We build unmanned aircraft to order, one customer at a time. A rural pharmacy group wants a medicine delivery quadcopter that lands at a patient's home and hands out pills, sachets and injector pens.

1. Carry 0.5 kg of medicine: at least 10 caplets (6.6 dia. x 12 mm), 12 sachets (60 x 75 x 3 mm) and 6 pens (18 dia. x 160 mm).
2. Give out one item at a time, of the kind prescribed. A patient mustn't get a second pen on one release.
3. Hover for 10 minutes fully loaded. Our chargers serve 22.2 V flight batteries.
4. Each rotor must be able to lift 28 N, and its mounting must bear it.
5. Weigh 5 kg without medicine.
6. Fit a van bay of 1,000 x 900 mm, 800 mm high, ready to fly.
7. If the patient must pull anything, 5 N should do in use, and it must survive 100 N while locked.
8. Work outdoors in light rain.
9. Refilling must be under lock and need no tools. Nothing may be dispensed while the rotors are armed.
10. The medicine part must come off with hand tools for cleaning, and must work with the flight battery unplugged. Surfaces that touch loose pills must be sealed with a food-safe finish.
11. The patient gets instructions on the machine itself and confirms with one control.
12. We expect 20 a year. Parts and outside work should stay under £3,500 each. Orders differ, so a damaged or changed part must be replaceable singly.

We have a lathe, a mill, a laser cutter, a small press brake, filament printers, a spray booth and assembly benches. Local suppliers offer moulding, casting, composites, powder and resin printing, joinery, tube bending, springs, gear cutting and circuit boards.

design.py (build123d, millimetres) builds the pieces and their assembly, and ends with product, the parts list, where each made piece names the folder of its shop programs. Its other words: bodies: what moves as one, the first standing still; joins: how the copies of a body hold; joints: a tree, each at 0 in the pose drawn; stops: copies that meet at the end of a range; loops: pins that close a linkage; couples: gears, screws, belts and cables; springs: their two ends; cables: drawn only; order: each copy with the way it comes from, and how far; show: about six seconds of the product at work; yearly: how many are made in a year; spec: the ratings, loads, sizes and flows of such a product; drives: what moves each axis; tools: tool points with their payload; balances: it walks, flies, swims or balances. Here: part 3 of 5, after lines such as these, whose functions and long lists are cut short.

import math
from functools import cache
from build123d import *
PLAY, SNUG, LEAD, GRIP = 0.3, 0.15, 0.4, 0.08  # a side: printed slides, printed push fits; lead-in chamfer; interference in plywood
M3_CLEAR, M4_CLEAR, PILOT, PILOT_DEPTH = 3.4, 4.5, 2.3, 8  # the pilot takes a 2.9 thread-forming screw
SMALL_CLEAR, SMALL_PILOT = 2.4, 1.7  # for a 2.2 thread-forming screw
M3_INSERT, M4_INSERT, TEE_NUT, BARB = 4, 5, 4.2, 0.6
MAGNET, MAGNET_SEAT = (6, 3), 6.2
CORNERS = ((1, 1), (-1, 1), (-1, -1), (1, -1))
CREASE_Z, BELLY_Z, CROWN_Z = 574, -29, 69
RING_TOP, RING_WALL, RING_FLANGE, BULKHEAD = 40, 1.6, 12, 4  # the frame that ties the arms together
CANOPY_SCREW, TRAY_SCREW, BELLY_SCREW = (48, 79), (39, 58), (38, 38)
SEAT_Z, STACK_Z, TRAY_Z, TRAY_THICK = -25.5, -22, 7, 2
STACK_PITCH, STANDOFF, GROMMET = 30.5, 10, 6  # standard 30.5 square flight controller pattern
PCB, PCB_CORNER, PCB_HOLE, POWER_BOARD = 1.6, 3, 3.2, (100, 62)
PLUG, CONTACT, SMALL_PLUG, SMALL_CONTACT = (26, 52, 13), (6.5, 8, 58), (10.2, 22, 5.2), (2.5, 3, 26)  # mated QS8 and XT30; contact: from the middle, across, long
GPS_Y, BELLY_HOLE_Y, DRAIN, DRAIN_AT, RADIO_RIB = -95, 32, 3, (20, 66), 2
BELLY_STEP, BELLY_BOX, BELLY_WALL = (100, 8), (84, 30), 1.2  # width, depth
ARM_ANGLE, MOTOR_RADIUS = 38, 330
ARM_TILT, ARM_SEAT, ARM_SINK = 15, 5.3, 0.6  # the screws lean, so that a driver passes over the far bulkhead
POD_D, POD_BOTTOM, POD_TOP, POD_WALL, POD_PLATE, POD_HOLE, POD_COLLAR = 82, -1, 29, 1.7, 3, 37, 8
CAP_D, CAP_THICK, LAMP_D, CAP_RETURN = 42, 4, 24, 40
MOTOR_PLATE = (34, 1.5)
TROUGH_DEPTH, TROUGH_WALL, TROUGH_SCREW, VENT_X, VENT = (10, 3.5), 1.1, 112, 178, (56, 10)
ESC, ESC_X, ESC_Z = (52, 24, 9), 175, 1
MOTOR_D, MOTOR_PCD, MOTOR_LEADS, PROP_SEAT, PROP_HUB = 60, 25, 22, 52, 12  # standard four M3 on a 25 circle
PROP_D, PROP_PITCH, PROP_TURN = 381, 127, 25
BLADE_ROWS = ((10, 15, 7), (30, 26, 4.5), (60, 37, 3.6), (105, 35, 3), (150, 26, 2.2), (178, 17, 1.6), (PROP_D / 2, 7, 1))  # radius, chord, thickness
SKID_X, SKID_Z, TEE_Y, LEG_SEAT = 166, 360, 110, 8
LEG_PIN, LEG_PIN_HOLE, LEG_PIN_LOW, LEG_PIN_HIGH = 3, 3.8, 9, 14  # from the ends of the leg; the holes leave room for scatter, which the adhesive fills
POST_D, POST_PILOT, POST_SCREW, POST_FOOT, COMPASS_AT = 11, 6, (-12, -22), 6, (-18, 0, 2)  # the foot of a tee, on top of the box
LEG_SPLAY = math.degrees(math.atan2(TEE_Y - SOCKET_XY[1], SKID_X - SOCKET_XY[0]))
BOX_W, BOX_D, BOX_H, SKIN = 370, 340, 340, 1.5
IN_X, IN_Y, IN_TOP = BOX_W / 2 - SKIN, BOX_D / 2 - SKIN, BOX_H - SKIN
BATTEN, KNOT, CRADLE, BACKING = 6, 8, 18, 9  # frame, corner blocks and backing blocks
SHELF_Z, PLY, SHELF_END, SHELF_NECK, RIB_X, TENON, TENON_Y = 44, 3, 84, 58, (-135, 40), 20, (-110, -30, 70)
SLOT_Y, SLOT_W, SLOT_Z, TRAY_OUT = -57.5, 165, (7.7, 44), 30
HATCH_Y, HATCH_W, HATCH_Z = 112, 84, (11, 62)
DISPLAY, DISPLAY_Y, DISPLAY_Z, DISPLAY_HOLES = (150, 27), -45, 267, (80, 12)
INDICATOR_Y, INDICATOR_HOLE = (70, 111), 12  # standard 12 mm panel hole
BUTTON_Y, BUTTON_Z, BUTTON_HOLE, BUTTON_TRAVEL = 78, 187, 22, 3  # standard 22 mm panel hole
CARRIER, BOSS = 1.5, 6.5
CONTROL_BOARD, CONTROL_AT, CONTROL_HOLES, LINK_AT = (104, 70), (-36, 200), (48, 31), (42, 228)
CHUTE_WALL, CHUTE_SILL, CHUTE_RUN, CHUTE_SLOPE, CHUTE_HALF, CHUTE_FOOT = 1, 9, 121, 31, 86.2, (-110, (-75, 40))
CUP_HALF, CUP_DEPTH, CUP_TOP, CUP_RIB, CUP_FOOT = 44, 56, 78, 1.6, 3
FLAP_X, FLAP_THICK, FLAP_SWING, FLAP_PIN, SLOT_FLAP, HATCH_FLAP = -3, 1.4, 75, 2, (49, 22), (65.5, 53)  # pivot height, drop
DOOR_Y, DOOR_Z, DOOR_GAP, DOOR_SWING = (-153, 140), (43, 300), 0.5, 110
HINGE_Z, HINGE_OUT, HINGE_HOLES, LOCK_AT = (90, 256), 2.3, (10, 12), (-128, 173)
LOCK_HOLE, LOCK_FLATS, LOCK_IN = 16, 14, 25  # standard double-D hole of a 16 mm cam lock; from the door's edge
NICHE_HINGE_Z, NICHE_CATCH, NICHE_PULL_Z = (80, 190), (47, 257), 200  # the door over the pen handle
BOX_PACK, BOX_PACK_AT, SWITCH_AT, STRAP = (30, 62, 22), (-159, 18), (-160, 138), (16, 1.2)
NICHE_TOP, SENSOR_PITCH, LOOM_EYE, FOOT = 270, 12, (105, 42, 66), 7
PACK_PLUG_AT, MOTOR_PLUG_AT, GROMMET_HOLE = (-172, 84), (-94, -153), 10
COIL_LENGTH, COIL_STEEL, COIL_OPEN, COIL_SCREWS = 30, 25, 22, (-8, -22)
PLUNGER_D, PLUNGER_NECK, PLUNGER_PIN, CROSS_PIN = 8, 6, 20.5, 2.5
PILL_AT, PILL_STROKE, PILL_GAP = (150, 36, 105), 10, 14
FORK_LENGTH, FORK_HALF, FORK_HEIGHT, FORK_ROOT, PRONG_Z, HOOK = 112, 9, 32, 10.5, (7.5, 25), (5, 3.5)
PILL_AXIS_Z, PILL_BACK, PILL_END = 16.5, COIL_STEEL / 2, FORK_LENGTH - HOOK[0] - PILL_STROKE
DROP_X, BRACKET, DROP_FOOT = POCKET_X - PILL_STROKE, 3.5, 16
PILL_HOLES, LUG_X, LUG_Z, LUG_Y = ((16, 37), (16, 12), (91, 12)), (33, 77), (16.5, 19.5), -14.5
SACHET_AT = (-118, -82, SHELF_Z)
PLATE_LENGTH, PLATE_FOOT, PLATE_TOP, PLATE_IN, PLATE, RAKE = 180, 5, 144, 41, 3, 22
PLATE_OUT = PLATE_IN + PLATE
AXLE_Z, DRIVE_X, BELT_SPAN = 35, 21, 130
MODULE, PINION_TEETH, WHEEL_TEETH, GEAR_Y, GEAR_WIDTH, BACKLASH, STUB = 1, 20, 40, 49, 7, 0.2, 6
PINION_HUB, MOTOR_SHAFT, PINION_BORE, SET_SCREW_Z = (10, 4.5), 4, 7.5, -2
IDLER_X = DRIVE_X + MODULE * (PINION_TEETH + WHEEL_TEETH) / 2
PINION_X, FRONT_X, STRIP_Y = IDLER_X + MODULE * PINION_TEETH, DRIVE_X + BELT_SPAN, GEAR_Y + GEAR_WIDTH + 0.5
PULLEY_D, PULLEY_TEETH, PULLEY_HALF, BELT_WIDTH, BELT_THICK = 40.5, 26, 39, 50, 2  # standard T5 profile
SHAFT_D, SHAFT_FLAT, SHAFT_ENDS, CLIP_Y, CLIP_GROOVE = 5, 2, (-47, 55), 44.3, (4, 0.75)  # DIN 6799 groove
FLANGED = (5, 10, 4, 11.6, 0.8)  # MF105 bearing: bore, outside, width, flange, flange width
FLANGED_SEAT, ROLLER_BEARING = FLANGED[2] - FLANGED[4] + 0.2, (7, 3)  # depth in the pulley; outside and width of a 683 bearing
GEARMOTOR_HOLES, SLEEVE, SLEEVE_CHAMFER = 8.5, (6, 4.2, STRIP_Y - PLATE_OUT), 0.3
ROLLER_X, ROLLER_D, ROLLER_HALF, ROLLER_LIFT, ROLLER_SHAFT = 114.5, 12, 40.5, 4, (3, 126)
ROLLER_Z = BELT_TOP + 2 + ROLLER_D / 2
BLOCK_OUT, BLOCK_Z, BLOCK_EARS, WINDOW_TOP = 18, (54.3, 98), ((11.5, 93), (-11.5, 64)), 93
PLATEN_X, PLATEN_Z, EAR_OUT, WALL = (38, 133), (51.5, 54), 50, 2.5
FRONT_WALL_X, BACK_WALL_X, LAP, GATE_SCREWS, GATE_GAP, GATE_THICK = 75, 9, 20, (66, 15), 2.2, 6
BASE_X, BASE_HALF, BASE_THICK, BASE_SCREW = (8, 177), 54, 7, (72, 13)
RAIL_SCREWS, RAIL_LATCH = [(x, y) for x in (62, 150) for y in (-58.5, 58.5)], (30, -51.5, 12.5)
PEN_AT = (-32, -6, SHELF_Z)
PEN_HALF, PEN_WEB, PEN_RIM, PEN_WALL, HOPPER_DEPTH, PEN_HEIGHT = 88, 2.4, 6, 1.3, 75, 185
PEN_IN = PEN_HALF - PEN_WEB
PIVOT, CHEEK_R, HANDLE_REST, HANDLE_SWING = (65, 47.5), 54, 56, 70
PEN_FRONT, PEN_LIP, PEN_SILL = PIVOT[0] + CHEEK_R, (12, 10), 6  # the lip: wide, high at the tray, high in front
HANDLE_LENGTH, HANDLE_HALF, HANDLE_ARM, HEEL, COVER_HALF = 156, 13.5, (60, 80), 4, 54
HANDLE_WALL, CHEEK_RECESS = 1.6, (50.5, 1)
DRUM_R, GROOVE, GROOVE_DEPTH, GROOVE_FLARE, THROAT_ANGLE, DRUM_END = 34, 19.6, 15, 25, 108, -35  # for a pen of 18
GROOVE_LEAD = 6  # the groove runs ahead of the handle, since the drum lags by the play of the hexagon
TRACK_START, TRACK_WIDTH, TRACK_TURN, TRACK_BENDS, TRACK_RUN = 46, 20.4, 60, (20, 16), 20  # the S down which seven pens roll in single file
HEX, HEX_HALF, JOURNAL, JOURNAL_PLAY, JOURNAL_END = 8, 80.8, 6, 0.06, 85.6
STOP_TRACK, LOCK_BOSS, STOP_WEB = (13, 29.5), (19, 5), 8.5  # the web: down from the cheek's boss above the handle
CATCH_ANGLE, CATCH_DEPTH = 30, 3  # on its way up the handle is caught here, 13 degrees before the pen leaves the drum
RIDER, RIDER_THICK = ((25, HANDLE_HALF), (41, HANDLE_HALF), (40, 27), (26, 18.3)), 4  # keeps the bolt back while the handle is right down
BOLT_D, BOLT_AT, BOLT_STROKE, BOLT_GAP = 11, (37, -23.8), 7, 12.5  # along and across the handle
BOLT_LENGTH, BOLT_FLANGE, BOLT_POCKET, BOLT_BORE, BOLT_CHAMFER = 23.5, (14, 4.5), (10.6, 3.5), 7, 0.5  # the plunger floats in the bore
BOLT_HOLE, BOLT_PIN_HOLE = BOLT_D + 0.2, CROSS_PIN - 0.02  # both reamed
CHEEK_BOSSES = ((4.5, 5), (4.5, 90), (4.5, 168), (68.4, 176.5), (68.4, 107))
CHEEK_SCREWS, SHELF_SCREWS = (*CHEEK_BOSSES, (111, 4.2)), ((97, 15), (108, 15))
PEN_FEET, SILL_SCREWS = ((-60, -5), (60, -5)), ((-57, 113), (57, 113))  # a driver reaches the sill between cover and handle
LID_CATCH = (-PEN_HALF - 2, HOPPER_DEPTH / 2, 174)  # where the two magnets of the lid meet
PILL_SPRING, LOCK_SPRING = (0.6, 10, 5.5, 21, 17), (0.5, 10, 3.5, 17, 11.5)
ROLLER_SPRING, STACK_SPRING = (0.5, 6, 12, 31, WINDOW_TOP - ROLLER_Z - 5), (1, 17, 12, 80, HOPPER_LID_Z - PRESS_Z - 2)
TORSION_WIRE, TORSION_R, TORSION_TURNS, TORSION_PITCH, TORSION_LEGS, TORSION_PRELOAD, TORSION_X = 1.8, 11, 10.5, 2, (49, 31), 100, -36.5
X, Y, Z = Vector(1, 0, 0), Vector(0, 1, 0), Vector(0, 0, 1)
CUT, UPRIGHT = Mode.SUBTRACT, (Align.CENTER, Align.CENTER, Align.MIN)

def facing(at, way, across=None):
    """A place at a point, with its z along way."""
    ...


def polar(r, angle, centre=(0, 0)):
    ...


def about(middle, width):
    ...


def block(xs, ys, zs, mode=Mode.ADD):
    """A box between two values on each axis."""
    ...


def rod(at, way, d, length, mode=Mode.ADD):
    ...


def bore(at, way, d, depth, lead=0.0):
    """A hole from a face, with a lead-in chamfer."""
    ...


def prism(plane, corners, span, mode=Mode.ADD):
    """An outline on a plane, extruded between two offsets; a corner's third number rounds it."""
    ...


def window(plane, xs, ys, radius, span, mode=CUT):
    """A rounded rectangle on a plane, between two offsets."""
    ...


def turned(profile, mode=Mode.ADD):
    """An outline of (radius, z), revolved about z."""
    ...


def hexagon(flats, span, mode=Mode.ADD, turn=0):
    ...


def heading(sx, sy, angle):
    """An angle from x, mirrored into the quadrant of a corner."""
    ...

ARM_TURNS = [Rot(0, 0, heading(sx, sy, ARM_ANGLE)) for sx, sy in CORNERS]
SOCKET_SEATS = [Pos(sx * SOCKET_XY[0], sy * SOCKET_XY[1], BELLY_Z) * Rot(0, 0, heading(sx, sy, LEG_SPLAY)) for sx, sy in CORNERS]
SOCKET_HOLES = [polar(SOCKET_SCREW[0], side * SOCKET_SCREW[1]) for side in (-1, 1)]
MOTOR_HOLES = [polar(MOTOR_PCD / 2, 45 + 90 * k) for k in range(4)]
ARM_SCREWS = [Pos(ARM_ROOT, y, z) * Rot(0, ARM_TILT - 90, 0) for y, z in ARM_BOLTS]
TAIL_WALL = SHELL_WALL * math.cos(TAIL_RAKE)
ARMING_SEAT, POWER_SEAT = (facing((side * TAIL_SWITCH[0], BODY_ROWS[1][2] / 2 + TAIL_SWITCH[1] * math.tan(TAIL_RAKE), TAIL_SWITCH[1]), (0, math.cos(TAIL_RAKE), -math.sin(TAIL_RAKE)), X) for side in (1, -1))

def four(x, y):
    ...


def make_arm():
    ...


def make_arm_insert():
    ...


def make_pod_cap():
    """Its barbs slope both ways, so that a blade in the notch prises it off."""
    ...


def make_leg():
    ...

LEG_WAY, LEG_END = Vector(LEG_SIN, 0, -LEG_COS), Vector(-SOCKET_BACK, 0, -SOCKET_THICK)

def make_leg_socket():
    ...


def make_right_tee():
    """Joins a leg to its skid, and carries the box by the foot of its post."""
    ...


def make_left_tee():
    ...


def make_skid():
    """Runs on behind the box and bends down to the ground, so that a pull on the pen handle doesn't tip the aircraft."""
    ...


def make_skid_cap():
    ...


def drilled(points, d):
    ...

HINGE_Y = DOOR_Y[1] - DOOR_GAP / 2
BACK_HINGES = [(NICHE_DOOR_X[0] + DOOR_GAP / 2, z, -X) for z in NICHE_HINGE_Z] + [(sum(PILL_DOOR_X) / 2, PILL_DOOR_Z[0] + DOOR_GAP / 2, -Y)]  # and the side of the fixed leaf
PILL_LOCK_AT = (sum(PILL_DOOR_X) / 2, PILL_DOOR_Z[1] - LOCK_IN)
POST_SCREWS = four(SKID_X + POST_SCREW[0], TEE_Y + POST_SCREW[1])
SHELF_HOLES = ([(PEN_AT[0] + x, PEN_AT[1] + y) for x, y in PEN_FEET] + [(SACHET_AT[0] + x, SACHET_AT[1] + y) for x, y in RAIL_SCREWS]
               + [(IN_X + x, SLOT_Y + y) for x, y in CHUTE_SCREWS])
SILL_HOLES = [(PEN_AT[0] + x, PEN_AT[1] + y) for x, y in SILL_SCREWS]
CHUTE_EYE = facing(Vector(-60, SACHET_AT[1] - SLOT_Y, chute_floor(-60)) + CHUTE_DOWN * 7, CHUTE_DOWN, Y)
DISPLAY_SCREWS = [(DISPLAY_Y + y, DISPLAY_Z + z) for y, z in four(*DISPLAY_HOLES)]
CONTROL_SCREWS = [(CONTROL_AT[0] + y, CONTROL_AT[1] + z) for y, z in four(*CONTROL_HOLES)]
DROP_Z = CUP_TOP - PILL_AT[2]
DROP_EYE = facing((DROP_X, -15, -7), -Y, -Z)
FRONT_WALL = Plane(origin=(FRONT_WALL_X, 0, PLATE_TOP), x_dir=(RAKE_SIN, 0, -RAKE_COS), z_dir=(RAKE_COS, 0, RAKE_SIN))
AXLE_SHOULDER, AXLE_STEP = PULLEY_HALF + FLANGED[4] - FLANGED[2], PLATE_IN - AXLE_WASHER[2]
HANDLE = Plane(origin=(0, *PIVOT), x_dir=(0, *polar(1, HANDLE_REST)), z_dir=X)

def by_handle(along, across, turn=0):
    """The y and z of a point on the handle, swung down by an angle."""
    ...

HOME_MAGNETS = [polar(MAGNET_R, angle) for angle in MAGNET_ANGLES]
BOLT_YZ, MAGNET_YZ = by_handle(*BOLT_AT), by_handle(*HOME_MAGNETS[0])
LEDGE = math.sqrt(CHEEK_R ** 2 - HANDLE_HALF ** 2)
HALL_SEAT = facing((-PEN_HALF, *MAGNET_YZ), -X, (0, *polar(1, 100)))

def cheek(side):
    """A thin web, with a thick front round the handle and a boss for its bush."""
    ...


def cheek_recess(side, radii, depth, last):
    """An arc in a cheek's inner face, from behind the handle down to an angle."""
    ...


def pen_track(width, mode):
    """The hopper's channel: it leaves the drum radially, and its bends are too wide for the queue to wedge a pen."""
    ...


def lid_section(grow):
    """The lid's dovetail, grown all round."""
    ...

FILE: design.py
def make_pen_housing():
    front, span, lip = HOPPER_DEPTH - 2, (-PEN_IN, PEN_IN), PEN_FRONT - PEN_LIP[0]
    mouth = polar(TRACK_START, THROAT_ANGLE, PIVOT)[0] + TRACK_BENDS[0] - polar(TRACK_BENDS[0], THROAT_ANGLE)[1]
    behind, before = about(mouth, TRACK_WIDTH)
    with BuildPart() as housing:
        cheek(1)
        cheek_recess(1, (STOP_TRACK[0], CHEEK_RECESS[0]), PEN_RIM - PEN_WEB, HANDLE_REST - HANDLE_SWING)
        block(span, (0, PEN_WALL), (0, PEN_HEIGHT))
        for side in (-1, 1):
            window(Plane.XZ, (side * 4, side * 72), (92, 170), 8, (-PEN_WALL, 0))
        prism(Plane.YZ, [(lip - 1, 0), (PEN_FRONT, 0), (PEN_FRONT, PEN_SILL), (lip, PEN_LIP[1]), (lip, 1), (lip - 1, 1)], span)
        block((-50, 50), (lip + PEN_WALL, PEN_FRONT - PEN_WALL), (0, PEN_SILL - 1), CUT)
        with BuildSketch(Plane.YZ):  # the ramp from behind the drum to the tray
            with BuildLine():
                ThreePointArc((1, 32), (14, 15), (34, 8))
                Polyline((34, 8), (86, 2.2), (lip, PEN_WALL), (lip, 0), (86, 0), (86, 0.9), (33.8, 6.7))
                ThreePointArc((33.8, 6.7), (13.2, 13.9), (1, 28.6))
                Line((1, 28.6), (1, 32))
            make_face()
        extrude(amount=PEN_IN, both=True)
        pen_track(TRACK_WIDTH + 2 * PEN_WALL, Mode.ADD)
        for side in (-1, 1):  # a pen rolls on the track's ends and middle
            window(Plane.XZ, (side * 10, side * 60), (100, 170), 8, (-front, -PEN_WALL))
        prism(Plane.YZ, [(1, PEN_HEIGHT - 4), (1, PEN_HEIGHT - 4 - PEN_WALL), (behind, PEN_HEIGHT - 8 - PEN_WALL), (behind, PEN_HEIGHT - 8)], span)  # leads a pen to the track's mouth
        block(span, (before, front), (PEN_HEIGHT - 4 - PEN_WALL, PEN_HEIGHT - 4))
        prism(Plane.YZ, [(front, PEN_HEIGHT), (front - PEN_WALL, PEN_HEIGHT), (front - PEN_WALL, 94), (before - 3, 94), (before - 3, 91.5),
                         by_handle(44, HANDLE_HALF), by_handle(LEDGE, HANDLE_HALF), polar(CHEEK_R, 76, PIVOT), (front, PIVOT[1] + 53.4)], span)
        pen_track(TRACK_WIDTH, CUT)
        block(span, (behind - PEN_WALL, behind), (PEN_HEIGHT - 7.9, PEN_HEIGHT), CUT)
        prism(HANDLE, [(46, HANDLE_HALF), (48.2, HANDLE_HALF), (48.2, 18.7), (46, 18.7)], (-PEN_IN, COVER_HALF), CUT)  # groove for the cover's tongue
        prism(HANDLE, [(22, 13), (47.5, 13), (44.5, 22.5), (36, 35), (20, 22)], (-PEN_IN, RIDER_THICK + 2 * PLAY - HANDLE_ARM[1]), CUT)  # room for the handle's rider
        for ys in ((0, 5.5), (HOPPER_DEPTH - 5.5, HOPPER_DEPTH)):
            block(span, ys, (PEN_HEIGHT - 4, PEN_HEIGHT))
        prism(Plane.YZ, lid_section(0.2), span, CUT)
        block((-PEN_HALF, PEN_RIM - PEN_HALF), (front, 130), (PEN_LIP[1], 190), CUT)
        for y, z in CHEEK_BOSSES:
            rod((-PEN_IN, y, z), X, 7, 9)
            block((-PEN_IN, 9 - PEN_IN), (y, 0 if y < front / 2 else front), about(z, 7))
        y, z = CHEEK_BOSSES[-1]
        block((-PEN_IN, 9 - PEN_IN), (y - 3.5, front), (z - STOP_WEB, z))  # backs the ledge that the handle returns to
        for y, z in CHEEK_SCREWS:
            bore((-PEN_IN, y, z), X, PILOT, PILOT_DEPTH)
        for x, y in PEN_FEET:
            prism(Plane.YZ, [(2 * y, 0), (0, 0), (0, 25), (2 * y, FOOT)], about(x, 12))
            block(about(x, 8), (2 * y, 0), (FOOT, 25), CUT)
            bore((x, y, 0), Z, M3_CLEAR, FOOT)
        for x, y in SILL_SCREWS:
            bore((x, y, PEN_SILL), Z, 6.8, PEN_LIP[1])
            bore((x, y, PEN_SILL), -Z, M3_CLEAR, PEN_SILL, 1.7)
    return housing.part


def make_lock_cheek():
    with BuildPart() as side:
        cheek(-1)
        prism(Plane.YZ, lid_section(0.2), (-PEN_HALF, PEN_RIM - PEN_HALF), CUT)
        cheek_recess(-1, STOP_TRACK, PEN_RIM - PEN_WEB, HANDLE_REST - HANDLE_SWING)  # the track that ends the handle's swing
        cheek_recess(-1, (STOP_TRACK[0], CHEEK_RECESS[0]), CHEEK_RECESS[1], HANDLE_REST - HANDLE_SWING)
        rod((-PEN_HALF, *BOLT_YZ), -X, *LOCK_BOSS)
        rod((-PEN_HALF, *BOLT_YZ), X, BOLT_D + 4, PEN_RIM)
        bore((-PEN_HALF - LOCK_BOSS[1], *BOLT_YZ), X, BOLT_HOLE, PEN_RIM + LOCK_BOSS[1], LEAD)
        rod(LID_CATCH, X, 10, -PEN_HALF - LID_CATCH[0])
        bore(LID_CATCH, X, MAGNET_SEAT, MAGNET[1])
        for y, z in CHEEK_SCREWS:
            bore((-PEN_HALF, y, z), X, M3_CLEAR, PEN_WEB)
        for y, z in SHELF_SCREWS:
            bore((-PEN_IN, y, z), -X, M3_CLEAR, PEN_WEB, 1.7)
            bore((-PEN_IN, y, z), X, 7.4, PEN_RIM - PEN_WEB)
        with Locations(HALL_SEAT):  # pocket and screw of the home switch
            block((-2.5, 2.5), (-3, 3), (-3.4, 0), CUT)
            bore((SENSOR_PITCH, 0, 0), -Z, SMALL_PILOT, PEN_RIM)
    return side.part


def make_pen_lid():
    with BuildPart() as lid:
        prism(Plane.YZ, lid_section(0), (-PEN_HALF - 9, PEN_IN - PLAY))
        window(Plane.XY, about(0, 2 * PEN_IN - 8), (7, HOPPER_DEPTH - 7), 3, (PEN_HEIGHT - 2, PEN_HEIGHT - 1.2))
        block((-PEN_HALF - 9, -PEN_HALF - PLAY), (0, HOPPER_DEPTH), (PEN_HEIGHT - 3.5, PEN_HEIGHT))
        block((-PEN_HALF - 9, LID_CATCH[0]), about(LID_CATCH[1], 24), (LID_CATCH[2] - 6, PEN_HEIGHT))  # pull tab
        bore(LID_CATCH, -X, MAGNET_SEAT, MAGNET[1])
    return lid.part


def make_pen_cover():
    foot = TORSION_R + TORSION_WIRE / 2
    with BuildPart() as cover:
        with BuildSketch(Plane.XY.offset(-COVER_HALF)):
            Circle(CHEEK_R)
            Circle(CHEEK_R - 3, mode=CUT)
            Polygon((43, -foot), (52, -foot), (52, -foot - 2.5), (43, -foot - 2.5), align=None)  # the spring's leg bears here
            Polygon((0, 0), polar(70, -HANDLE_REST - 5), (70, 0), (70, HANDLE_HALF), (0, HANDLE_HALF), align=None, mode=Mode.INTERSECT)
            Polygon((44, HANDLE_HALF), (44, 11), (51.5, 9), (51.5, HANDLE_HALF), (48.1, HANDLE_HALF), (48.1, 18.5), (46.1, 18.5), (46.1, HANDLE_HALF), align=None)
        extrude(amount=2 * COVER_HALF)
    return cover.part


def make_pen_drum():
    """Takes one pen from the throat when the handle is down, and tips it onto the ramp when it is up."""
    shutter, groove = THROAT_ANGLE - 18 - HANDLE_REST, THROAT_ANGLE + HANDLE_SWING - GROOVE_LEAD - HANDLE_REST
    centre, end, arbor = polar(DRUM_R - GROOVE_DEPTH + GROOVE / 2, groove), HANDLE_ARM[0] - PLAY, TORSION_R - TORSION_WIRE / 2 - 0.75
    with BuildPart() as drum:
        with BuildSketch(Plane.XY.offset(DRUM_END)):
            Circle(DRUM_R)
            Polygon((0, 0), *(polar(60, a) for a in (shutter, shutter + 40, groove, groove + 30)), align=None, mode=Mode.INTERSECT)
            Circle(8)
            with Locations(centre):
                Circle(GROOVE / 2, mode=CUT)
            square, flared = polar(GROOVE / 2, groove - 90, centre), polar(GROOVE / 2, groove + 90 + GROOVE_FLARE, centre)
            Polygon(centre, square, polar(25, groove, square), polar(25, groove + GROOVE_FLARE, flared), flared, align=None, mode=CUT)
        extrude(amount=end - DRUM_END)
        prism(Plane.XY, [(*corner, 1) for corner in (polar(10, shutter + 14), *(polar(DRUM_R - 2, shutter + a) for a in (4, 18, 32, 46, 59)), polar(15, groove - 38))], (DRUM_END, end), CUT)
        turned([(0, DRUM_END), (7.9, DRUM_END), (arbor, DRUM_END - 3), (arbor, LEAD - end), (arbor - LEAD, -end), (0, -end)])
        hexagon(HEX + 2 * SNUG, (-end, end), CUT)
    return drum.part


def make_pen_handle():
    inner, outer = HANDLE_ARM
    grip, leg = HANDLE_LENGTH - 6, TORSION_R + TORSION_WIRE / 2
    with BuildPart() as handle:
        with BuildSketch(Plane.XY.offset(-outer)):
            with Locations((HANDLE_LENGTH / 2, 0)):
                SlotCenterToCenter(HANDLE_LENGTH, 2 * HANDLE_HALF)
            Polygon((12, -HANDLE_HALF), (24, -HANDLE_HALF - HEEL), (44, -HANDLE_HALF - HEEL), (44, -HANDLE_HALF), align=None)
        extrude(amount=2 * outer)
        block((-20, grip), (-30, 30), (-inner, inner), CUT)
        for side, cheek_wall in ((-1, 6.5), (1, HANDLE_WALL)):  # hollow from behind
            for xs, wall in (((12, 46), cheek_wall), ((54, 104), HANDLE_WALL), ((106, grip - 2), HANDLE_WALL)):
                block(xs, (HANDLE_WALL - HANDLE_HALF, HANDLE_HALF), (side * (inner + HANDLE_WALL), side * (outer - wall)), CUT)
            block((grip - 3, HANDLE_LENGTH), (-6, 6), (side * (inner + HANDLE_WALL), side * (outer - HANDLE_WALL)), CUT)
            rod((0, 0, side * outer), Z * side, 13, HEX_HALF - outer)
        block((21, 29), (leg, leg + 4), (-inner - HANDLE_WALL, 9 - inner))  # lug for the spring's leg
        with BuildSketch(Plane.XY.offset(HANDLE_WALL - outer)):  # hollow grip
            with Locations((HANDLE_LENGTH, 0)):
                Circle(HANDLE_HALF - HANDLE_WALL)
            with Locations((grip + HANDLE_WALL, 0)):
                Rectangle(20, 30, align=(Align.MAX, Align.CENTER), mode=CUT)
        extrude(amount=2 * (outer - HANDLE_WALL), mode=CUT)
        near, far = STOP_TRACK[0] + 1, STOP_TRACK[1] - 0.6
        prism(Plane.XY, [(near, 0), (far, 0), (far - 2.5, 10), (near - 1, 5)], (0.6 - PEN_IN, -outer))  # the stop that runs in the cheek's track
        prism(Plane.XY, RIDER, (-outer, RIDER_THICK - outer))
        with BuildSketch(Plane.XY.offset(-outer)):  # the second catch, where the arm hides the bolt from a finger
            with BuildLine(mode=Mode.PRIVATE) as way_of_bolt:
                CenterArc((0, 0), math.hypot(*BOLT_AT), math.degrees(math.atan2(BOLT_AT[1], BOLT_AT[0])), CATCH_ANGLE)
            SlotArc(way_of_bolt.wire(), BOLT_D + 1)
        extrude(amount=CATCH_DEPTH, mode=CUT)
        for x, y in HOME_MAGNETS:
            bore((x, y, -outer), Z, MAGNET_SEAT, MAGNET[1])
        hexagon(HEX + 2 * SNUG, (-HEX_HALF, HEX_HALF), CUT)
    return handle.part


def make_pen_axle():
    """Hexagon bar that keys the drum to the handle."""
    r = (JOURNAL - JOURNAL_PLAY) / 2
    with BuildPart() as axle:
        hexagon(HEX, (-HEX_HALF, HEX_HALF))
        turned([(0, -JOURNAL_END), (r - LEAD, -JOURNAL_END), (r, LEAD - JOURNAL_END), (r, JOURNAL_END - LEAD), (r - LEAD, JOURNAL_END), (0, JOURNAL_END)])
    return axle.part


BOLT_PIN = PLUNGER_PIN - (PILL_STROKE - BOLT_STROKE) - BOLT_GAP + BOLT_FLANGE[1]


def make_lock_bolt():
    """From its back: a flange that stops on the cheek, the spring's pocket, and the plunger's bore."""
    (flange, thick), (pocket, depth), r = BOLT_FLANGE, BOLT_POCKET, BOLT_D / 2
    with BuildPart() as bolt:
        turned([(pocket / 2, 0), (flange / 2, 0), (flange / 2, thick), (r, thick), (r, BOLT_LENGTH - BOLT_CHAMFER), (r - BOLT_CHAMFER, BOLT_LENGTH), (BOLT_BORE / 2, BOLT_LENGTH), (BOLT_BORE / 2, depth), (pocket / 2, depth)])
        bore((0, -BOLT_D, BOLT_PIN), Y, BOLT_PIN_HOLE, 2 * BOLT_D)
    return bolt.part


LOCK_FACE = -PEN_HALF - LOCK_BOSS[1] - BOLT_GAP
LOCK_DECK = BOLT_YZ[1] - COIL_STEEL / 2


def make_solenoid_shelf():
    ys, end = (92, PEN_FRONT), LOCK_FACE - COIL_LENGTH
    with BuildPart() as shelf:
        prism(Plane.XZ, [(-PEN_HALF, 10), (-PEN_HALF, LOCK_DECK), (end, LOCK_DECK), (end, LOCK_DECK - BRACKET), (-PEN_HALF - 7, 10)], (-ys[1], -ys[0]))
        block((end, -PEN_HALF - 7), (ys[0] + 2, ys[1] - 2), (0, LOCK_DECK - BRACKET), CUT)
        block((end, -PEN_HALF - 2), (ys[0] + 2, ys[1] - 2), (21, LOCK_DECK - BRACKET), CUT)
        for x in COIL_SCREWS:
            bore((LOCK_FACE + x, BOLT_YZ[0], LOCK_DECK), -Z, 4, BRACKET)  # oversize: the bolt lines the solenoid up before its screws are tightened
        for y, z in SHELF_SCREWS:
            bore((-PEN_HALF, y, z), -X, M3_INSERT, 7)
    return shelf.part


# Springs

def coil(wire, outside, _turns, _free, fitted):
    with BuildPart() as spring:
        rod((0, 0, 0), Z, outside, fitted)
        bore((0, 0, 0), Z, outside - 2 * wire, fitted)
    return spring.part


def make_pill_spring():
    return coil(*PILL_SPRING)


def make_lock_spring():
    return coil(*LOCK_SPRING)


def make_roller_spring():
    return coil(*ROLLER_SPRING)


def make_stack_spring():
    return coil(*STACK_SPRING)


def make_handle_spring():
    """A torsion spring that lifts the pen handle."""
    r, drop = TORSION_WIRE / 2, TORSION_TURNS * TORSION_PITCH
    with BuildPart() as spring:
        with BuildSketch(Plane.XZ):
            with Locations((TORSION_R, -drop / 2)):
                RectangleRounded(TORSION_WIRE + 0.02, drop + TORSION_WIRE + 0.02, r - 0.05)
        revolve(axis=Axis.Z)
        rod((0, -TORSION_R, 0), X, TORSION_WIRE, TORSION_LEGS[0])
        rod((0, TORSION_R, -drop), X, TORSION_WIRE, TORSION_LEGS[1])
    return spring.part


# Bought units

def make_motor_stator():
    """Base, bearing tube and twelve wound teeth."""
    with BuildPart() as stator:
        turned([(3.05, 0), (MOTOR_D / 2 - 2, 0), (MOTOR_D / 2 - 2, 5), (8, 5), (8, 12), (13, 12), (13, 24), (8, 24), (8, 30), (3.05, 30), (3.05, 25), (5, 25), (5, 5), (3.05, 5)])
        with PolarLocations(0, 12):
            block((12, 25), (-1.5, 1.5), (12, 24))
            block((15, 23.5), (-3.5, 3.5), (9.5, 26.5))
            block((24, 25.2), (-5, 5), (12, 24))
        for x, y in MOTOR_HOLES:
            rod((x, y, 0), Z, 6, 7)
            bore((x, y, 0), Z, 3, 7)
    return stator.part

def make_motor_bell():
    """Can, fourteen magnets, shaft with its circlip, and the propeller's M6 stud."""
    r = MOTOR_D / 2
    with BuildPart() as bell:
        turned([(0, -2.5), (3, -2.5), (3, -1), (4.5, -1), (4.5, -0.1), (3, -0.1), (3, 30.1), (6, 30.1), (6, 34), (r - 5, 34), (r - 1.6, 31), (r - 1.6, 5.6), (r - 0.6, 5.6), (r, 6.2), (r, 29.6), (r - 0.5, 30), (r, 30.4), (r, 33), (r - 3, 38),
                (20, 42), (18, 42), (18, 48), (15.5, PROP_SEAT), (3, PROP_SEAT), (3, PROP_SEAT + PROP_HUB + 9), (0, PROP_SEAT + PROP_HUB + 9)])
        with PolarLocations(0, 14):
            block((26.2, r - 1.4), (-4.6, 4.6), (11, 25))
    return bell.part


def propeller(hand):
    with BuildPart() as prop:
        for turn in (0, 180):
            for r, chord, thick in BLADE_ROWS:
                with BuildSketch(Plane.YZ.rotated((0, 0, turn)).offset(r)):
                    Ellipse(chord / 2, thick / 2, rotation=hand * min(20, math.degrees(math.atan(PROP_PITCH / (2 * math.pi * r)))))
            loft()
        Cylinder(14.5, PROP_HUB)
        Hole(3.02)
    return prop.part


def make_propeller_nut():
    with BuildPart() as nut:
        turned([(3, 0), (13.5, 0), (13.5, 3), (12, 4), (12, 16), (0, 16), (0, 11), (3, 11)])
        fillet(nut.faces().sort_by(Axis.Z)[-1].edges(), 5)
        bore((0, -13, 12.8), Y, 2.5, 26)
    return nut.part


def module(length, width, height):
    """A shrink-wrapped or cased unit that stands on z = 0."""
    with BuildPart() as unit:
        Box(length, width, height, align=UPRIGHT)
        fillet(unit.edges().filter_by(Axis.X if length >= width else Axis.Y), min(height / 5, 3))
    return unit.part


def mated_plug(size, contact):
    """A plug and its socket, drawn as one."""
    with BuildPart() as plug:
        Box(*size, align=UPRIGHT)
        for side in (-1, 1):
            bore((side * contact[0], -size[1] / 2, size[2] / 2), Y, contact[1], size[1])
    return plug.part


def plug_contact(_aside, d, length):
    """A bullet in its socket, with a solder cup at each end."""
    with BuildPart() as contact:
        Cylinder(d / 2, length)
        for side in (-1, 1):
            bore((0, 0, side * length / 2), -Z * side, 0.6 * d, 4)
    return contact.part


def strap(width, height, under):
    """A hook-and-loop band round a battery and the plate that it lies on."""
    band, thick = STRAP
    with BuildPart() as loop:
        block(about(0, width + 2 * thick), about(0, band), (-under - thick, height + thick))
        fillet(loop.edges().filter_by(Axis.Y), 2)
        block(about(0, width), about(0, band), (-under, height), CUT)
    return loop.part


def make_flight_controller():
    with BuildPart() as board:
        window(Plane.XY, (-20, 20), (-20, 20), 4, (0, PCB), Mode.ADD)
        drilled(four(STACK_PITCH / 2, STACK_PITCH / 2), 4.6)
        block((-5, 5), (-5, 5), (PCB, 3))
        for turn in range(0, 360, 90):
            with Locations(Rot(0, 0, turn)):
                block((14, 20), (-9, 9), (PCB, 5))
    return board.part


def make_grommet():
    low = (GROMMET - PCB) / 2
    with BuildPart() as grommet:
        turned([(1.55, 0), (3.3, 0), (3.3, low), (2.3, low), (2.3, low + PCB), (3.3, low + PCB), (3.3, GROMMET), (1.55, GROMMET)])
    return grommet.part


def make_shelf_grommet():
    r = GROMMET_HOLE / 2
    with BuildPart() as grommet:
        turned([(r - 1.5, -1.5), (r + 2, -1.5), (r + 2, 0), (r, 0), (r, PLY), (r + 2, PLY), (r + 2, PLY + 1.5), (r - 1.5, PLY + 1.5)])
    return grommet.part


def make_tee_nut():
    """Its four prongs are left out."""
    with BuildPart() as part:
        turned([(1.5, 1), (5, 1), (5, 0), (TEE_NUT / 2, 0), (TEE_NUT / 2, -2.8), (1.5, -2.8)])
    return part.part


def make_standoff():
    with BuildPart() as standoff:
        hexagon(5.5, (0, STANDOFF))
        rod((0, 0, 0), -Z, 3, 6)
        bore((0, 0, STANDOFF), -Z, 3, 7)
    return standoff.part


def pod_unit(height):
    """A lamp or a transducer that fills a pod's cap."""
    with BuildPart() as unit:
        turned([(0, 0.8 - CAP_THICK), (LAMP_D / 2 - 1, 0.8 - CAP_THICK), (LAMP_D / 2, 1.8 - CAP_THICK), (LAMP_D / 2, 4), (LAMP_D / 2 + 1.5, 4), (LAMP_D / 2 + 1.5, height), (0, height)])
    return unit.part


def panel_unit(d, head, height, depth, dome):
    """A threaded body behind a rounded head that lies on z = 0."""
    with BuildPart() as unit:
        rod((0, 0, 0), Z, head, height)
        fillet(unit.faces().sort_by(Axis.Z)[-1].edges(), dome)
        rod((0, 0, 0), -Z, d, depth)
    return unit.part


def nut(d, flats, height):
    with BuildPart() as part:
        hexagon(flats, (0, height))
        bore((0, 0, 0), Z, d, height)
    return part.part


def lock_nut(d, flats, height, overall):
    """A nut with a nylon ring in its collar."""
    with BuildPart() as part:
        add(nut(d, flats, height))
        turned([(d / 2, height), (0.47 * flats, height), (0.47 * flats, overall - 0.5), (0.4 * flats, overall), (d / 2, overall)])
    return part.part


def make_set_screw():
    with BuildPart() as part:
        turned([(0, -4), (1.15, -4), (1.5, -3.65), (1.5, 0), (0, 0)])
        hexagon(1.5, (-1.5, 0), CUT)
    return part.part


def make_button_body():
    with BuildPart() as body:
        turned([(0, -38), (10, -38), (10, -14), (BUTTON_HOLE / 2, -14), (BUTTON_HOLE / 2, 0), (27, 0), (27, 3), (25, 5), (17.7, 5), (17.7, 1), (5.1, 1), (5.1, -8), (7.2, -8), (7.2, -10 - BUTTON_TRAVEL), (0, -10 - BUTTON_TRAVEL)])
    return body.part


def make_button_cap():
    with BuildPart() as cap:
        turned([(0, -10), (7, -10), (7, -8), (5, -8), (5, 4.2), (17.5, 4.2), (17.5, 18), (0, 18)])
        fillet(cap.faces().sort_by(Axis.Z)[-1].edges(), 2.5)
    return cap.part


def make_display():
    """A dot matrix, flush with the panel, on its own board."""
    with BuildPart() as display:
        block(about(0, DISPLAY[0]), about(0, DISPLAY[1]), (-BOSS, SKIN))
        block(about(0, 2 * DISPLAY_HOLES[0] + 7), about(0, 2 * DISPLAY_HOLES[1] + 7), (-BOSS - PCB, -BOSS))
        block((-7, 7), (-14, -8), (-BOSS - 6, -BOSS))
        with Locations(*four(*DISPLAY_HOLES)):
            bore((0, 0, -BOSS), -Z, SMALL_CLEAR, PCB)
        with BuildSketch(Plane.XY.offset(SKIN)):
            with GridLocations(4.6, 4.2, 32, 6):
                Rectangle(2.4, 2.4, rotation=45)
        extrude(amount=-0.3, mode=CUT)
    return display.part


def make_sensor():
    """A small board with its eye below, and a socket above."""
    with BuildPart() as sensor:
        block((-5, SENSOR_PITCH + 4), (-5, 5), (0, PCB))
        block((-2.2, 2.2), (-2.7, 2.7), (-3, 0))
        block((-4, 1), (-4, 4), (PCB, 6))
        bore((SENSOR_PITCH, 0, 0), Z, SMALL_CLEAR, PCB)
    return sensor.part


def make_master_switch():
    with BuildPart() as switch:
        block(about(0, 19), about(0, 12.7), (-11, 0))
        block(about(0, 7.8), about(0, 4.8), (-17.1, -11))
        block(about(0, 21), about(0, 15), (0, 2))
        prism(Plane.XZ, [(-8.3, 2), (8.3, 2), (8.3, 5.1), (-8.3, 3.1)], (-5, 5))
    return switch.part


def hinge_leaf(side):
    """side 1: the fixed leaf with its pin; -1: the door's leaf with the tab that ends its swing."""
    with BuildPart() as leaf:
        block((side * 2.5, side * 15), (-HINGE_OUT, 1 - HINGE_OUT), (-18, 18))
        for zs in ((-18, -6.1), (6.1, 18)) if side > 0 else ((-6, 6),):
            rod((0, 0, zs[0]), Z, 2 * HINGE_OUT - 0.1, zs[1] - zs[0])
            block((0, side * 3), (-HINGE_OUT, 1 - HINGE_OUT), zs)
        if side > 0:
            rod((0, 0, -18), Z, 2.3, 36)
        else:
            with Locations(Rot(0, 0, DOOR_SWING)):
                block((0, 7), (1 - HINGE_OUT, 0), (-6, 6))
            bore((0, 0, -6), Z, 2.4, 12)
        for z in (-HINGE_HOLES[1], HINGE_HOLES[1]):
            bore((side * HINGE_HOLES[0], -HINGE_OUT, z), Y, 3.2, 1)
    return leaf.part


def make_lock_barrel():
    with BuildPart() as barrel:
        turned([(5.05, -9), (LOCK_HOLE / 2, -9), (LOCK_HOLE / 2, 0), (10, 0), (10, 1), (9, 2), (6.05, 2), (6.05, 0), (5.05, 0)])
        prism(Plane.XY, [(1, 1), (-6.7, 1), (-6.7, -1), (-4.7, -4.7), (-1, -6.7), (1, -6.7)], (-9, -7), CUT)
        for side in (-1, 1):
            block((-8, 8), (side * LOCK_FLATS / 2, side * LOCK_HOLE), (-9, 0), CUT)
    return barrel.part


def make_lock_plug():
    with BuildPart() as plug:
        turned([(0, -9.2), (5, -9.2), (5, 0.05), (6, 0.05), (6, 2), (0, 2)])
        block((-6.3, 0), (-1, 1), (-9, -7.2))
        block((-2.4, 2.4), (-2.4, 2.4), (-11, -9.2))
        block((-3.5, 3.5), (-0.7, 0.7), (-2, 2), CUT)
        bore((0, 0, -11), Z, 3, 8.2)
    return plug.part


def make_lock_cam():
    keeper = -SKIN - PLY
    with BuildPart() as cam:
        prism(Plane.XZ, [(7, -9.2), (-11, -9.2), (-13, keeper), (-30, keeper), (-30, keeper - 2), (-14.3, keeper - 2), (-12.3, -11.2), (7, -11.2)], (-6, 6))
        block((-2.42, 2.42), (-2.42, 2.42), (-12, -9), CUT)
    return cam.part


def make_solenoid_frame():
    with BuildPart() as frame:
        block((-COIL_LENGTH, 0), about(0, COIL_STEEL), about(0, COIL_OPEN))
        fillet(frame.edges().filter_by(Axis.Z), 1)
        block((2 - COIL_LENGTH, -2), about(0, COIL_STEEL - 5), about(0, COIL_OPEN), CUT)
        bore((0, 0, 0), -X, PLUNGER_D + 0.1, 2)
        bore((-COIL_LENGTH, 0, 0), X, 3.1, 2)
        for x in COIL_SCREWS:
            bore((x, COIL_STEEL / 2, 0), -Y, 3, 2.5)
    return frame.part


def make_solenoid_coil():
    with BuildPart() as winding:
        window(Plane.YZ, about(0, COIL_STEEL - 6.4), about(0, COIL_OPEN - 1), 3, (2 - COIL_LENGTH, -2), Mode.ADD)
        bore((0, 0, 0), -X, PLUNGER_D + 0.1, COIL_LENGTH)
    return winding.part


def make_plunger():
    """Right out: the knob on its tail lies on the back of the frame."""
    seat = 2 - COIL_LENGTH + PILL_STROKE
    with BuildPart() as plunger:
        rod((seat, 0, 0), X, PLUNGER_D, PILL_STROKE + 1 - seat)
        rod((0, 0, 0), X, PLUNGER_NECK, PLUNGER_PIN + 3)
        rod((seat, 0, 0), -X, 3, COIL_LENGTH + seat)
        rod((-COIL_LENGTH, 0, 0), -X, 5, 3)
        bore((PLUNGER_PIN, -4, 0), Y, CROSS_PIN + 0.1, 8)
    return plunger.part


def make_gearmotor_case():
    with BuildPart() as case:
        turned([(2.03, 2.5), (3.5, 2.5), (3.5, 0), (12.5, 0), (12.5, -21), (12.2, -21), (12.2, -42), (4, -42), (4, -44), (0, -44), (0, -8.1), (3.1, -8.1), (3.1, -5.9), (2.03, -5.9)])
        for side in (-1, 1):
            bore((side * GEARMOTOR_HOLES, 0, 0), -Z, 3, 5)
    return case.part


def make_gearmotor_shaft():
    with BuildPart() as shaft:
        turned([(0, -8), (3, -8), (3, -6), (2, -6), (2, 10), (0, 10)])
        block((1.5, 2), (-2, 2), (3, 10), CUT)
    return shaft.part


def make_feed_belt():
    """Its teeth are drawn on the straight runs only."""
    with BuildPart() as belt:
        with BuildSketch():
            SlotCenterToCenter(BELT_SPAN, PULLEY_D + 2 * BELT_THICK)
            SlotCenterToCenter(BELT_SPAN, PULLEY_D, mode=CUT)
            with GridLocations(5, PULLEY_D - 1, 23, 2):
                Rectangle(2.2, 1.4)
        extrude(amount=BELT_WIDTH / 2, both=True)
    return belt.part


def ring(inside, outside, width, flange=0, lip=0):
    """A bush, washer or bearing ring on z = 0, with its flange below."""
    with BuildPart() as part:
        rod((0, 0, 0), Z, outside, width)
        if flange:
            rod((0, 0, 0), Z, flange, lip)
        bore((0, 0, 0), Z, inside, width)
    return part.part


def make_magnet():
    with BuildPart() as magnet:
        rod((0, 0, 0), Z, *MAGNET)
    return magnet.part


def make_clip():
    with BuildPart() as clip:
        rod((0, 0, 0), Z, 9, 0.7)
        bore((0, 0, 0), Z, CLIP_GROOVE[0], 0.7)
        block((-5, 0), (-1.67, 1.67), (0, 0.7), CUT)
    return clip.part


def pin(d, length):
    with BuildPart() as part:
        rod((0, 0, 0), Z, d, length)
        chamfer(part.edges().filter_by(GeomType.CIRCLE), d / 10)
    return part.part


def insert(d, length):
    with BuildPart() as part:
        rod((0, 0, 0), -Z, d + 1, length)
        bore((0, 0, 0), -Z, d, length)
    return part.part


@cache
def screw(kind, d, length):
    r = d / 2
    head = {"cap": [(r * 1.5 + 0.5, 0), (r * 1.5 + 0.5, d * 0.9), (r * 1.5 + 0.25, d)], "button": [(r * 1.9, 0), (r * 1.9, d * 0.1), (r * 1.5, d * 0.36), (r * 0.8, d * 0.55)],
            "pan": [(r * 1.9, 0), (r * 1.9, d * 0.45), (r * 1.25, d * 0.83)], "countersunk": [(r * 2.24, 0)]}[kind]
    top, neck = head[-1][1], -0.62 * d if kind == "countersunk" else 0
    tip = [(0.3, -length), (r, 0.8 * d - length)] if kind == "pan" else [(r * 0.77, -length), (r, 0.12 * d - length)]
    with BuildPart() as part:
        turned([(0, -length), *tip, (r, neck), *head, (0, top)])
        hexagon(d * (0.8 if kind == "cap" else 0.6), (top - 0.35 * d, top), CUT)
    return part.part


# Places

def each(places, *inner):
    """Every inner place at every one of the places."""
    return [place * spot for place in places for spot in inner]


def upright(points, z, way=Z):
    return [facing((x, y, z), way) for x, y in points]


AIR = Pos(0, 0, CREASE_Z)
ARMS = each([AIR], *ARM_TURNS)
MOTORS = each(ARMS, Pos(MOTOR_RADIUS, 0, POD_TOP))
PODS = each(ARMS, Pos(MOTOR_RADIUS, 0, POD_BOTTOM))
HUBS = [Pos(motor.position + Z * (PROP_SEAT + PROP_HUB / 2)) * Rot(0, 0, PROP_TURN) for motor in MOTORS]
SOCKET_PLACES = each([AIR], *SOCKET_SEATS)
TEES = [Pos(sx * SKID_X, sy * TEE_Y, SKID_Z) * Rot(0, 0, 90 - 90 * sx) for sx, sy in CORNERS]
LEGS = [Pos(sx * SKID_X, sy * TEE_Y, SKID_Z + LEG_SEAT) * Rot(0, 0, heading(sx, sy, LEG_SPLAY)) for sx, sy in CORNERS]
STACK = four(STACK_PITCH / 2, STACK_PITCH / 2)
STACK_TOP_Z, PACK_Z = STACK_Z + PCB + STANDOFF, TRAY_Z + TRAY_THICK
RADIO_Z = BELLY_Z - BELLY_BOX[1] + BELLY_WALL + RADIO_RIB
CROWN = AIR * Pos(0, 0, CROWN_Z)
COMPASS = TEES[1] * Pos(COMPASS_AT) * Pos(0, 0, BOX_H - SKID_Z)
BACKINGS = [Pos(0, 0, IN_TOP - SKID_Z) * tee for tee in TEES]

PANEL = Plane.YZ.offset(IN_X).location
BOARD = facing((IN_X - BOSS, *CONTROL_AT), -X, -Y)
CHUTE, CUP = Pos(IN_X, SLOT_Y, 0), Pos(IN_X, HATCH_Y, 0)
FLAPS = [CHUTE * Pos(FLAP_X, 0, SLOT_FLAP[0]), CUP * Pos(FLAP_X, 0, HATCH_FLAP[0])]
DOOR_WALL = Plane.YZ.offset(-BOX_W / 2).location
BACK_WALL = Plane.XZ.offset(-BOX_D / 2).location
HINGES = [Pos(-BOX_W / 2 - HINGE_OUT, HINGE_Y, z) * Rot(0, 0, 90) for z in HINGE_Z] + [BACK_WALL * facing((x, z, -HINGE_OUT), Z.cross(fixed), fixed) for x, z, fixed in BACK_HINGES]
LOCKS = [facing((-BOX_W / 2, *LOCK_AT), -X, Y), BACK_WALL * facing((*PILL_LOCK_AT, 0), -Z, -Y)]
CATCH = BACK_WALL * Pos(*NICHE_CATCH, SKIN + PLY)
KNOTS = [facing((sx * IN_X, sy * IN_Y, z), Z * up, -X * sx if sx * sy * up > 0 else -Y * sy) for z, up in ((SKIN, 1), (IN_TOP, -1)) for sx, sy in CORNERS]
EDGE_X, EDGE_Y, EDGE_Z = IN_X - BATTEN / 2, IN_Y - BATTEN / 2, (SKIN + BATTEN / 2, IN_TOP - BATTEN / 2)
SMALL_PLUGS = [Pos(*PACK_PLUG_AT, SHELF_Z), Pos(*MOTOR_PLUG_AT, SHELF_Z) * Rot(0, 0, 90)]

PILL = Pos(PILL_AT) * Rot(0, 0, 90)
SACHET, PEN = Pos(SACHET_AT), Pos(PEN_AT)
PEN_AXIS = PEN * HANDLE.location
SOLENOIDS = [PILL * Pos(-PILL_GAP, 0, PILL_AXIS_Z), PEN * Pos(LOCK_FACE, *BOLT_YZ) * Rot(-90, 0, 0)]
BOLT = SOLENOIDS[1] * facing((BOLT_GAP - BOLT_FLANGE[1], 0, 0), X, -Z)
SENSORS = [PILL * DROP_EYE, CHUTE * CHUTE_EYE, PEN * HALL_SEAT]
BLOCKS = [SACHET * Pos(ROLLER_X, side * PLATE_OUT, 0) * Rot(0, 0, 90 - 90 * side) for side in (1, -1)]
GATE = SACHET * FRONT_WALL.location


def on_axle(x, y, side=1, z=AXLE_Z):
    """A place on a shaft of the sachet dispenser, looking out on the gear side (1) or the other (-1)."""
    return SACHET * facing((x, side * y, z), Y * side, X)


def inward(place):
    return place * Rot(180, 0, 0)


FLANGED_BEARINGS = [on_axle(DRIVE_X, PLATE_IN - FLANGED[4], side) for side in (1, -1)] + [inward(on_axle(FRONT_X, PULLEY_HALF + FLANGED[4], side)) for side in (1, -1)]
ROLLER_BEARINGS = [on_axle(ROLLER_X, ROLLER_HALF - ROLLER_BEARING[1], side, ROLLER_Z) for side in (1, -1)]
GATE_HOLES = [(GATE_SCREWS[0], side * GATE_SCREWS[1]) for side in (-1, 1)]
HINGE_SPOTS = [(side * HINGE_HOLES[0], z) for side in (1, -1) for z in (-HINGE_HOLES[1], HINGE_HOLES[1])]

# Every fastener's z points out of the work.
FASTENERS = {
    "Arm insert nut": each(each(ARMS, *ARM_SCREWS), Pos(0, 0, -ARM_SINK)),
    "Arm washer": each(each(ARMS, *ARM_SCREWS), Pos(0, 0, ARM_SEAT)),
    "Arm screw": each(each(ARMS, *ARM_SCREWS), Pos(0, 0, ARM_SEAT + 0.5)),
    "Motor screw": each(MOTORS, *upright(MOTOR_HOLES, -POD_PLATE - MOTOR_PLATE[1], -Z)),
    "Trough screw": each(ARMS, facing((TROUGH_SCREW, 0, -2.5), -Z)),
    "Shell insert nut": each([AIR], *upright(four(*CANOPY_SCREW), RING_TOP), *upright(STACK, STACK_Z)),
    "Canopy screw": each([AIR], *upright(four(*CANOPY_SCREW), RING_TOP + 2)),
    "Belly screw": each([AIR], *upright(four(*BELLY_SCREW), SEAT_Z)),
    "Arming nut": [AIR * ARMING_SEAT * facing((0, 0, -TAIL_WALL), -Z)],
    "Power nut": [AIR * POWER_SEAT * facing((0, 0, -TAIL_WALL), -Z)],
    "Tray screw": each([AIR], *upright(four(*TRAY_SCREW), PACK_Z)),
    "Standoff": each([AIR], *upright(STACK, STACK_Z + PCB)),
    "Stack screw": each([AIR], *upright(STACK, STACK_TOP_Z + GROMMET)),
    "Socket insert nut": each(SOCKET_PLACES, *upright(SOCKET_HOLES, 0)),
    "Socket screw": each(SOCKET_PLACES, *upright(SOCKET_HOLES, SEAT_Z - BELLY_Z)),
    "Leg pin": each(SOCKET_PLACES, facing(LEG_END + LEG_WAY * LEG_PIN_HIGH - Y * 10, Y)) + each(LEGS, facing((0, -10, LEG_PIN_LOW), Y)),
    "Post insert nut": upright(POST_SCREWS, IN_TOP - BACKING, -Z),
    "Post screw": upright(POST_SCREWS, BOX_H + POST_FOOT),
    "Tee nut": upright(SHELF_HOLES + SILL_HOLES, SHELF_Z - PLY, -Z),
    "Shelf screw": upright(SHELF_HOLES, SHELF_Z + FOOT),
    "Sill screw": upright(SILL_HOLES, SHELF_Z + PEN_SILL),
    "Flap pin": [flap * facing((0, side * (half - 6), 0), Y * side) for flap, half in zip(FLAPS, (CHUTE_HALF, CUP_HALF)) for side in (-1, 1)],
    "Display screw": each([PANEL], *upright(DISPLAY_SCREWS, -BOSS - PCB, -Z)),
    "Board insert nut": each([PANEL], *upright(CONTROL_SCREWS, -BOSS, -Z)),
    "Board screw": each([PANEL], *upright(CONTROL_SCREWS, -BOSS - PCB, -Z)),
    "Indicator nut": each([PANEL], *upright([(y, DISPLAY_Z) for y in INDICATOR_Y], -CARRIER, -Z)),
    "Button nut": [PANEL * facing((BUTTON_Y, BUTTON_Z, -CARRIER), -Z)],
    "Hinge screw": each(HINGES[:2], *[facing((x, 1 - HINGE_OUT, z), Y) for x, z in HINGE_SPOTS]),
    "Back hinge screw": each(HINGES[2:], *[facing((x, 1 - HINGE_OUT, z), Y) for x, z in HINGE_SPOTS]),
    "Hinge nut": [place for some, thick in ((HINGES[:2], SKIN + PLY), (HINGES[2:], SKIN)) for place in each(some, *[facing((x, -HINGE_OUT - thick, z), -Y) for x, z in HINGE_SPOTS])],
    "Lock nut": each(LOCKS, facing((0, 0, -SKIN), -Z)),
    "Cam washer": each(LOCKS, facing((0, 0, -11.2), -Z)),
    "Cam screw": each(LOCKS, facing((0, 0, -11.7), -Z)),
    "Sensor screw": each(SENSORS, Pos(SENSOR_PITCH, 0, PCB)),
    "Solenoid screw": each(SOLENOIDS, *[facing((x, COIL_STEEL / 2 + BRACKET, 0), Y) for x in COIL_SCREWS]),
    "Pill body screw": each([PILL], *[facing((x, PILL_BACK + BRACKET, z), Y) for x, z in PILL_HOLES]),
    "Guard screw": each([PILL], *upright([(x, LUG_Y) for x in LUG_X], LUG_Z[1] + 3)),
    "Guard nut": each([PILL], *upright([(x, LUG_Y) for x in LUG_X], LUG_Z[0], -Z)),
    "Bracket screw": each([PILL], *upright([(DROP_X + side * DROP_FOOT, 0) for side in (-1, 1)], DROP_Z + 2.5)),
    "Slide pin": [SOLENOIDS[0] * facing((PLUNGER_PIN, FORK_HALF, 0), -Y)],
    "Bolt pin": [BOLT * facing((0, -5, BOLT_PIN), Y)],
    "Gearmotor screw": [on_axle(PINION_X + side * GEARMOTOR_HOLES, PLATE_OUT) for side in (-1, 1)],
    "Set screw": [on_axle(PINION_X, GEAR_Y) * facing((PINION_HUB[0] / 2 + 0.5, 0, SET_SCREW_Z), X)],
    "Axle washer": [on_axle(FRONT_X, AXLE_STEP, side) for side in (1, -1)],
    "Idler bolt": [inward(on_axle(IDLER_X, PLATE_IN))],
    "Axle nut": [on_axle(FRONT_X, PLATE_OUT, side) for side in (1, -1)] + [on_axle(IDLER_X, STRIP_Y + WALL)],
    "Base screw": [on_axle(BASE_SCREW[0], PLATE_OUT + 2.6, side, BASE_SCREW[1]) for side in (1, -1)],
    "Base nut": [inward(on_axle(BASE_SCREW[0], PLATE_IN, side, BASE_SCREW[1])) for side in (1, -1)],
    "Block screw": each(BLOCKS, *[facing((x, -PLATE, z), -Y) for x, z in BLOCK_EARS]),
    "Feeder insert nut": each(BLOCKS, Pos(0, BLOCK_OUT / 2, BLOCK_Z[1])) + each([GATE], *upright(GATE_HOLES, -WALL)) + [SACHET * Pos(RAIL_LATCH)],
    "Lift screw": each(BLOCKS, Pos(0, BLOCK_OUT / 2, BLOCK_Z[1])),
    "Gate washer": each([GATE], *upright(GATE_HOLES, 0)),
    "Gate screw": each([GATE], *upright(GATE_HOLES, 0.5)),
    "Latch screw": [SACHET * Pos(RAIL_LATCH)],
    "Cheek screw": each([PEN], *[facing((-PEN_HALF, y, z), -X) for y, z in CHEEK_SCREWS]),
    "Lock insert nut": each([PEN], *[facing((-PEN_HALF, y, z), X) for y, z in SHELF_SCREWS]),
    "Lock shelf screw": each([PEN], *[facing((-PEN_IN, y, z), X) for y, z in SHELF_SCREWS]),
}


def fasteners(name, part):
    return [place * part for place in FASTENERS[name]]


if __name__ == "__main__":
    m3_insert, m3_lock_nut, forming, small_forming = insert(3, 4), lock_nut(3, 5.5, 2.4, 4), screw("pan", 2.9, 9.5), screw("pan", 2.2, 6.5)
    arm, trough, cap, stator, bell, prop_nut, controller = make_arm(), make_arm_insert(), make_pod_cap(), make_motor_stator(), make_motor_bell(), make_propeller_nut(), module(*ESC)
    left_prop, right_prop, lamp, leg, socket, skid, skid_cap = propeller(1), propeller(-1), pod_unit(8), make_leg(), make_leg_socket(), make_skid(), make_skid_cap()
    right_tee, left_tee, grommet, sensor, contact = make_right_tee(), make_left_tee(), make_grommet(), make_sensor(), plug_contact(*CONTACT)
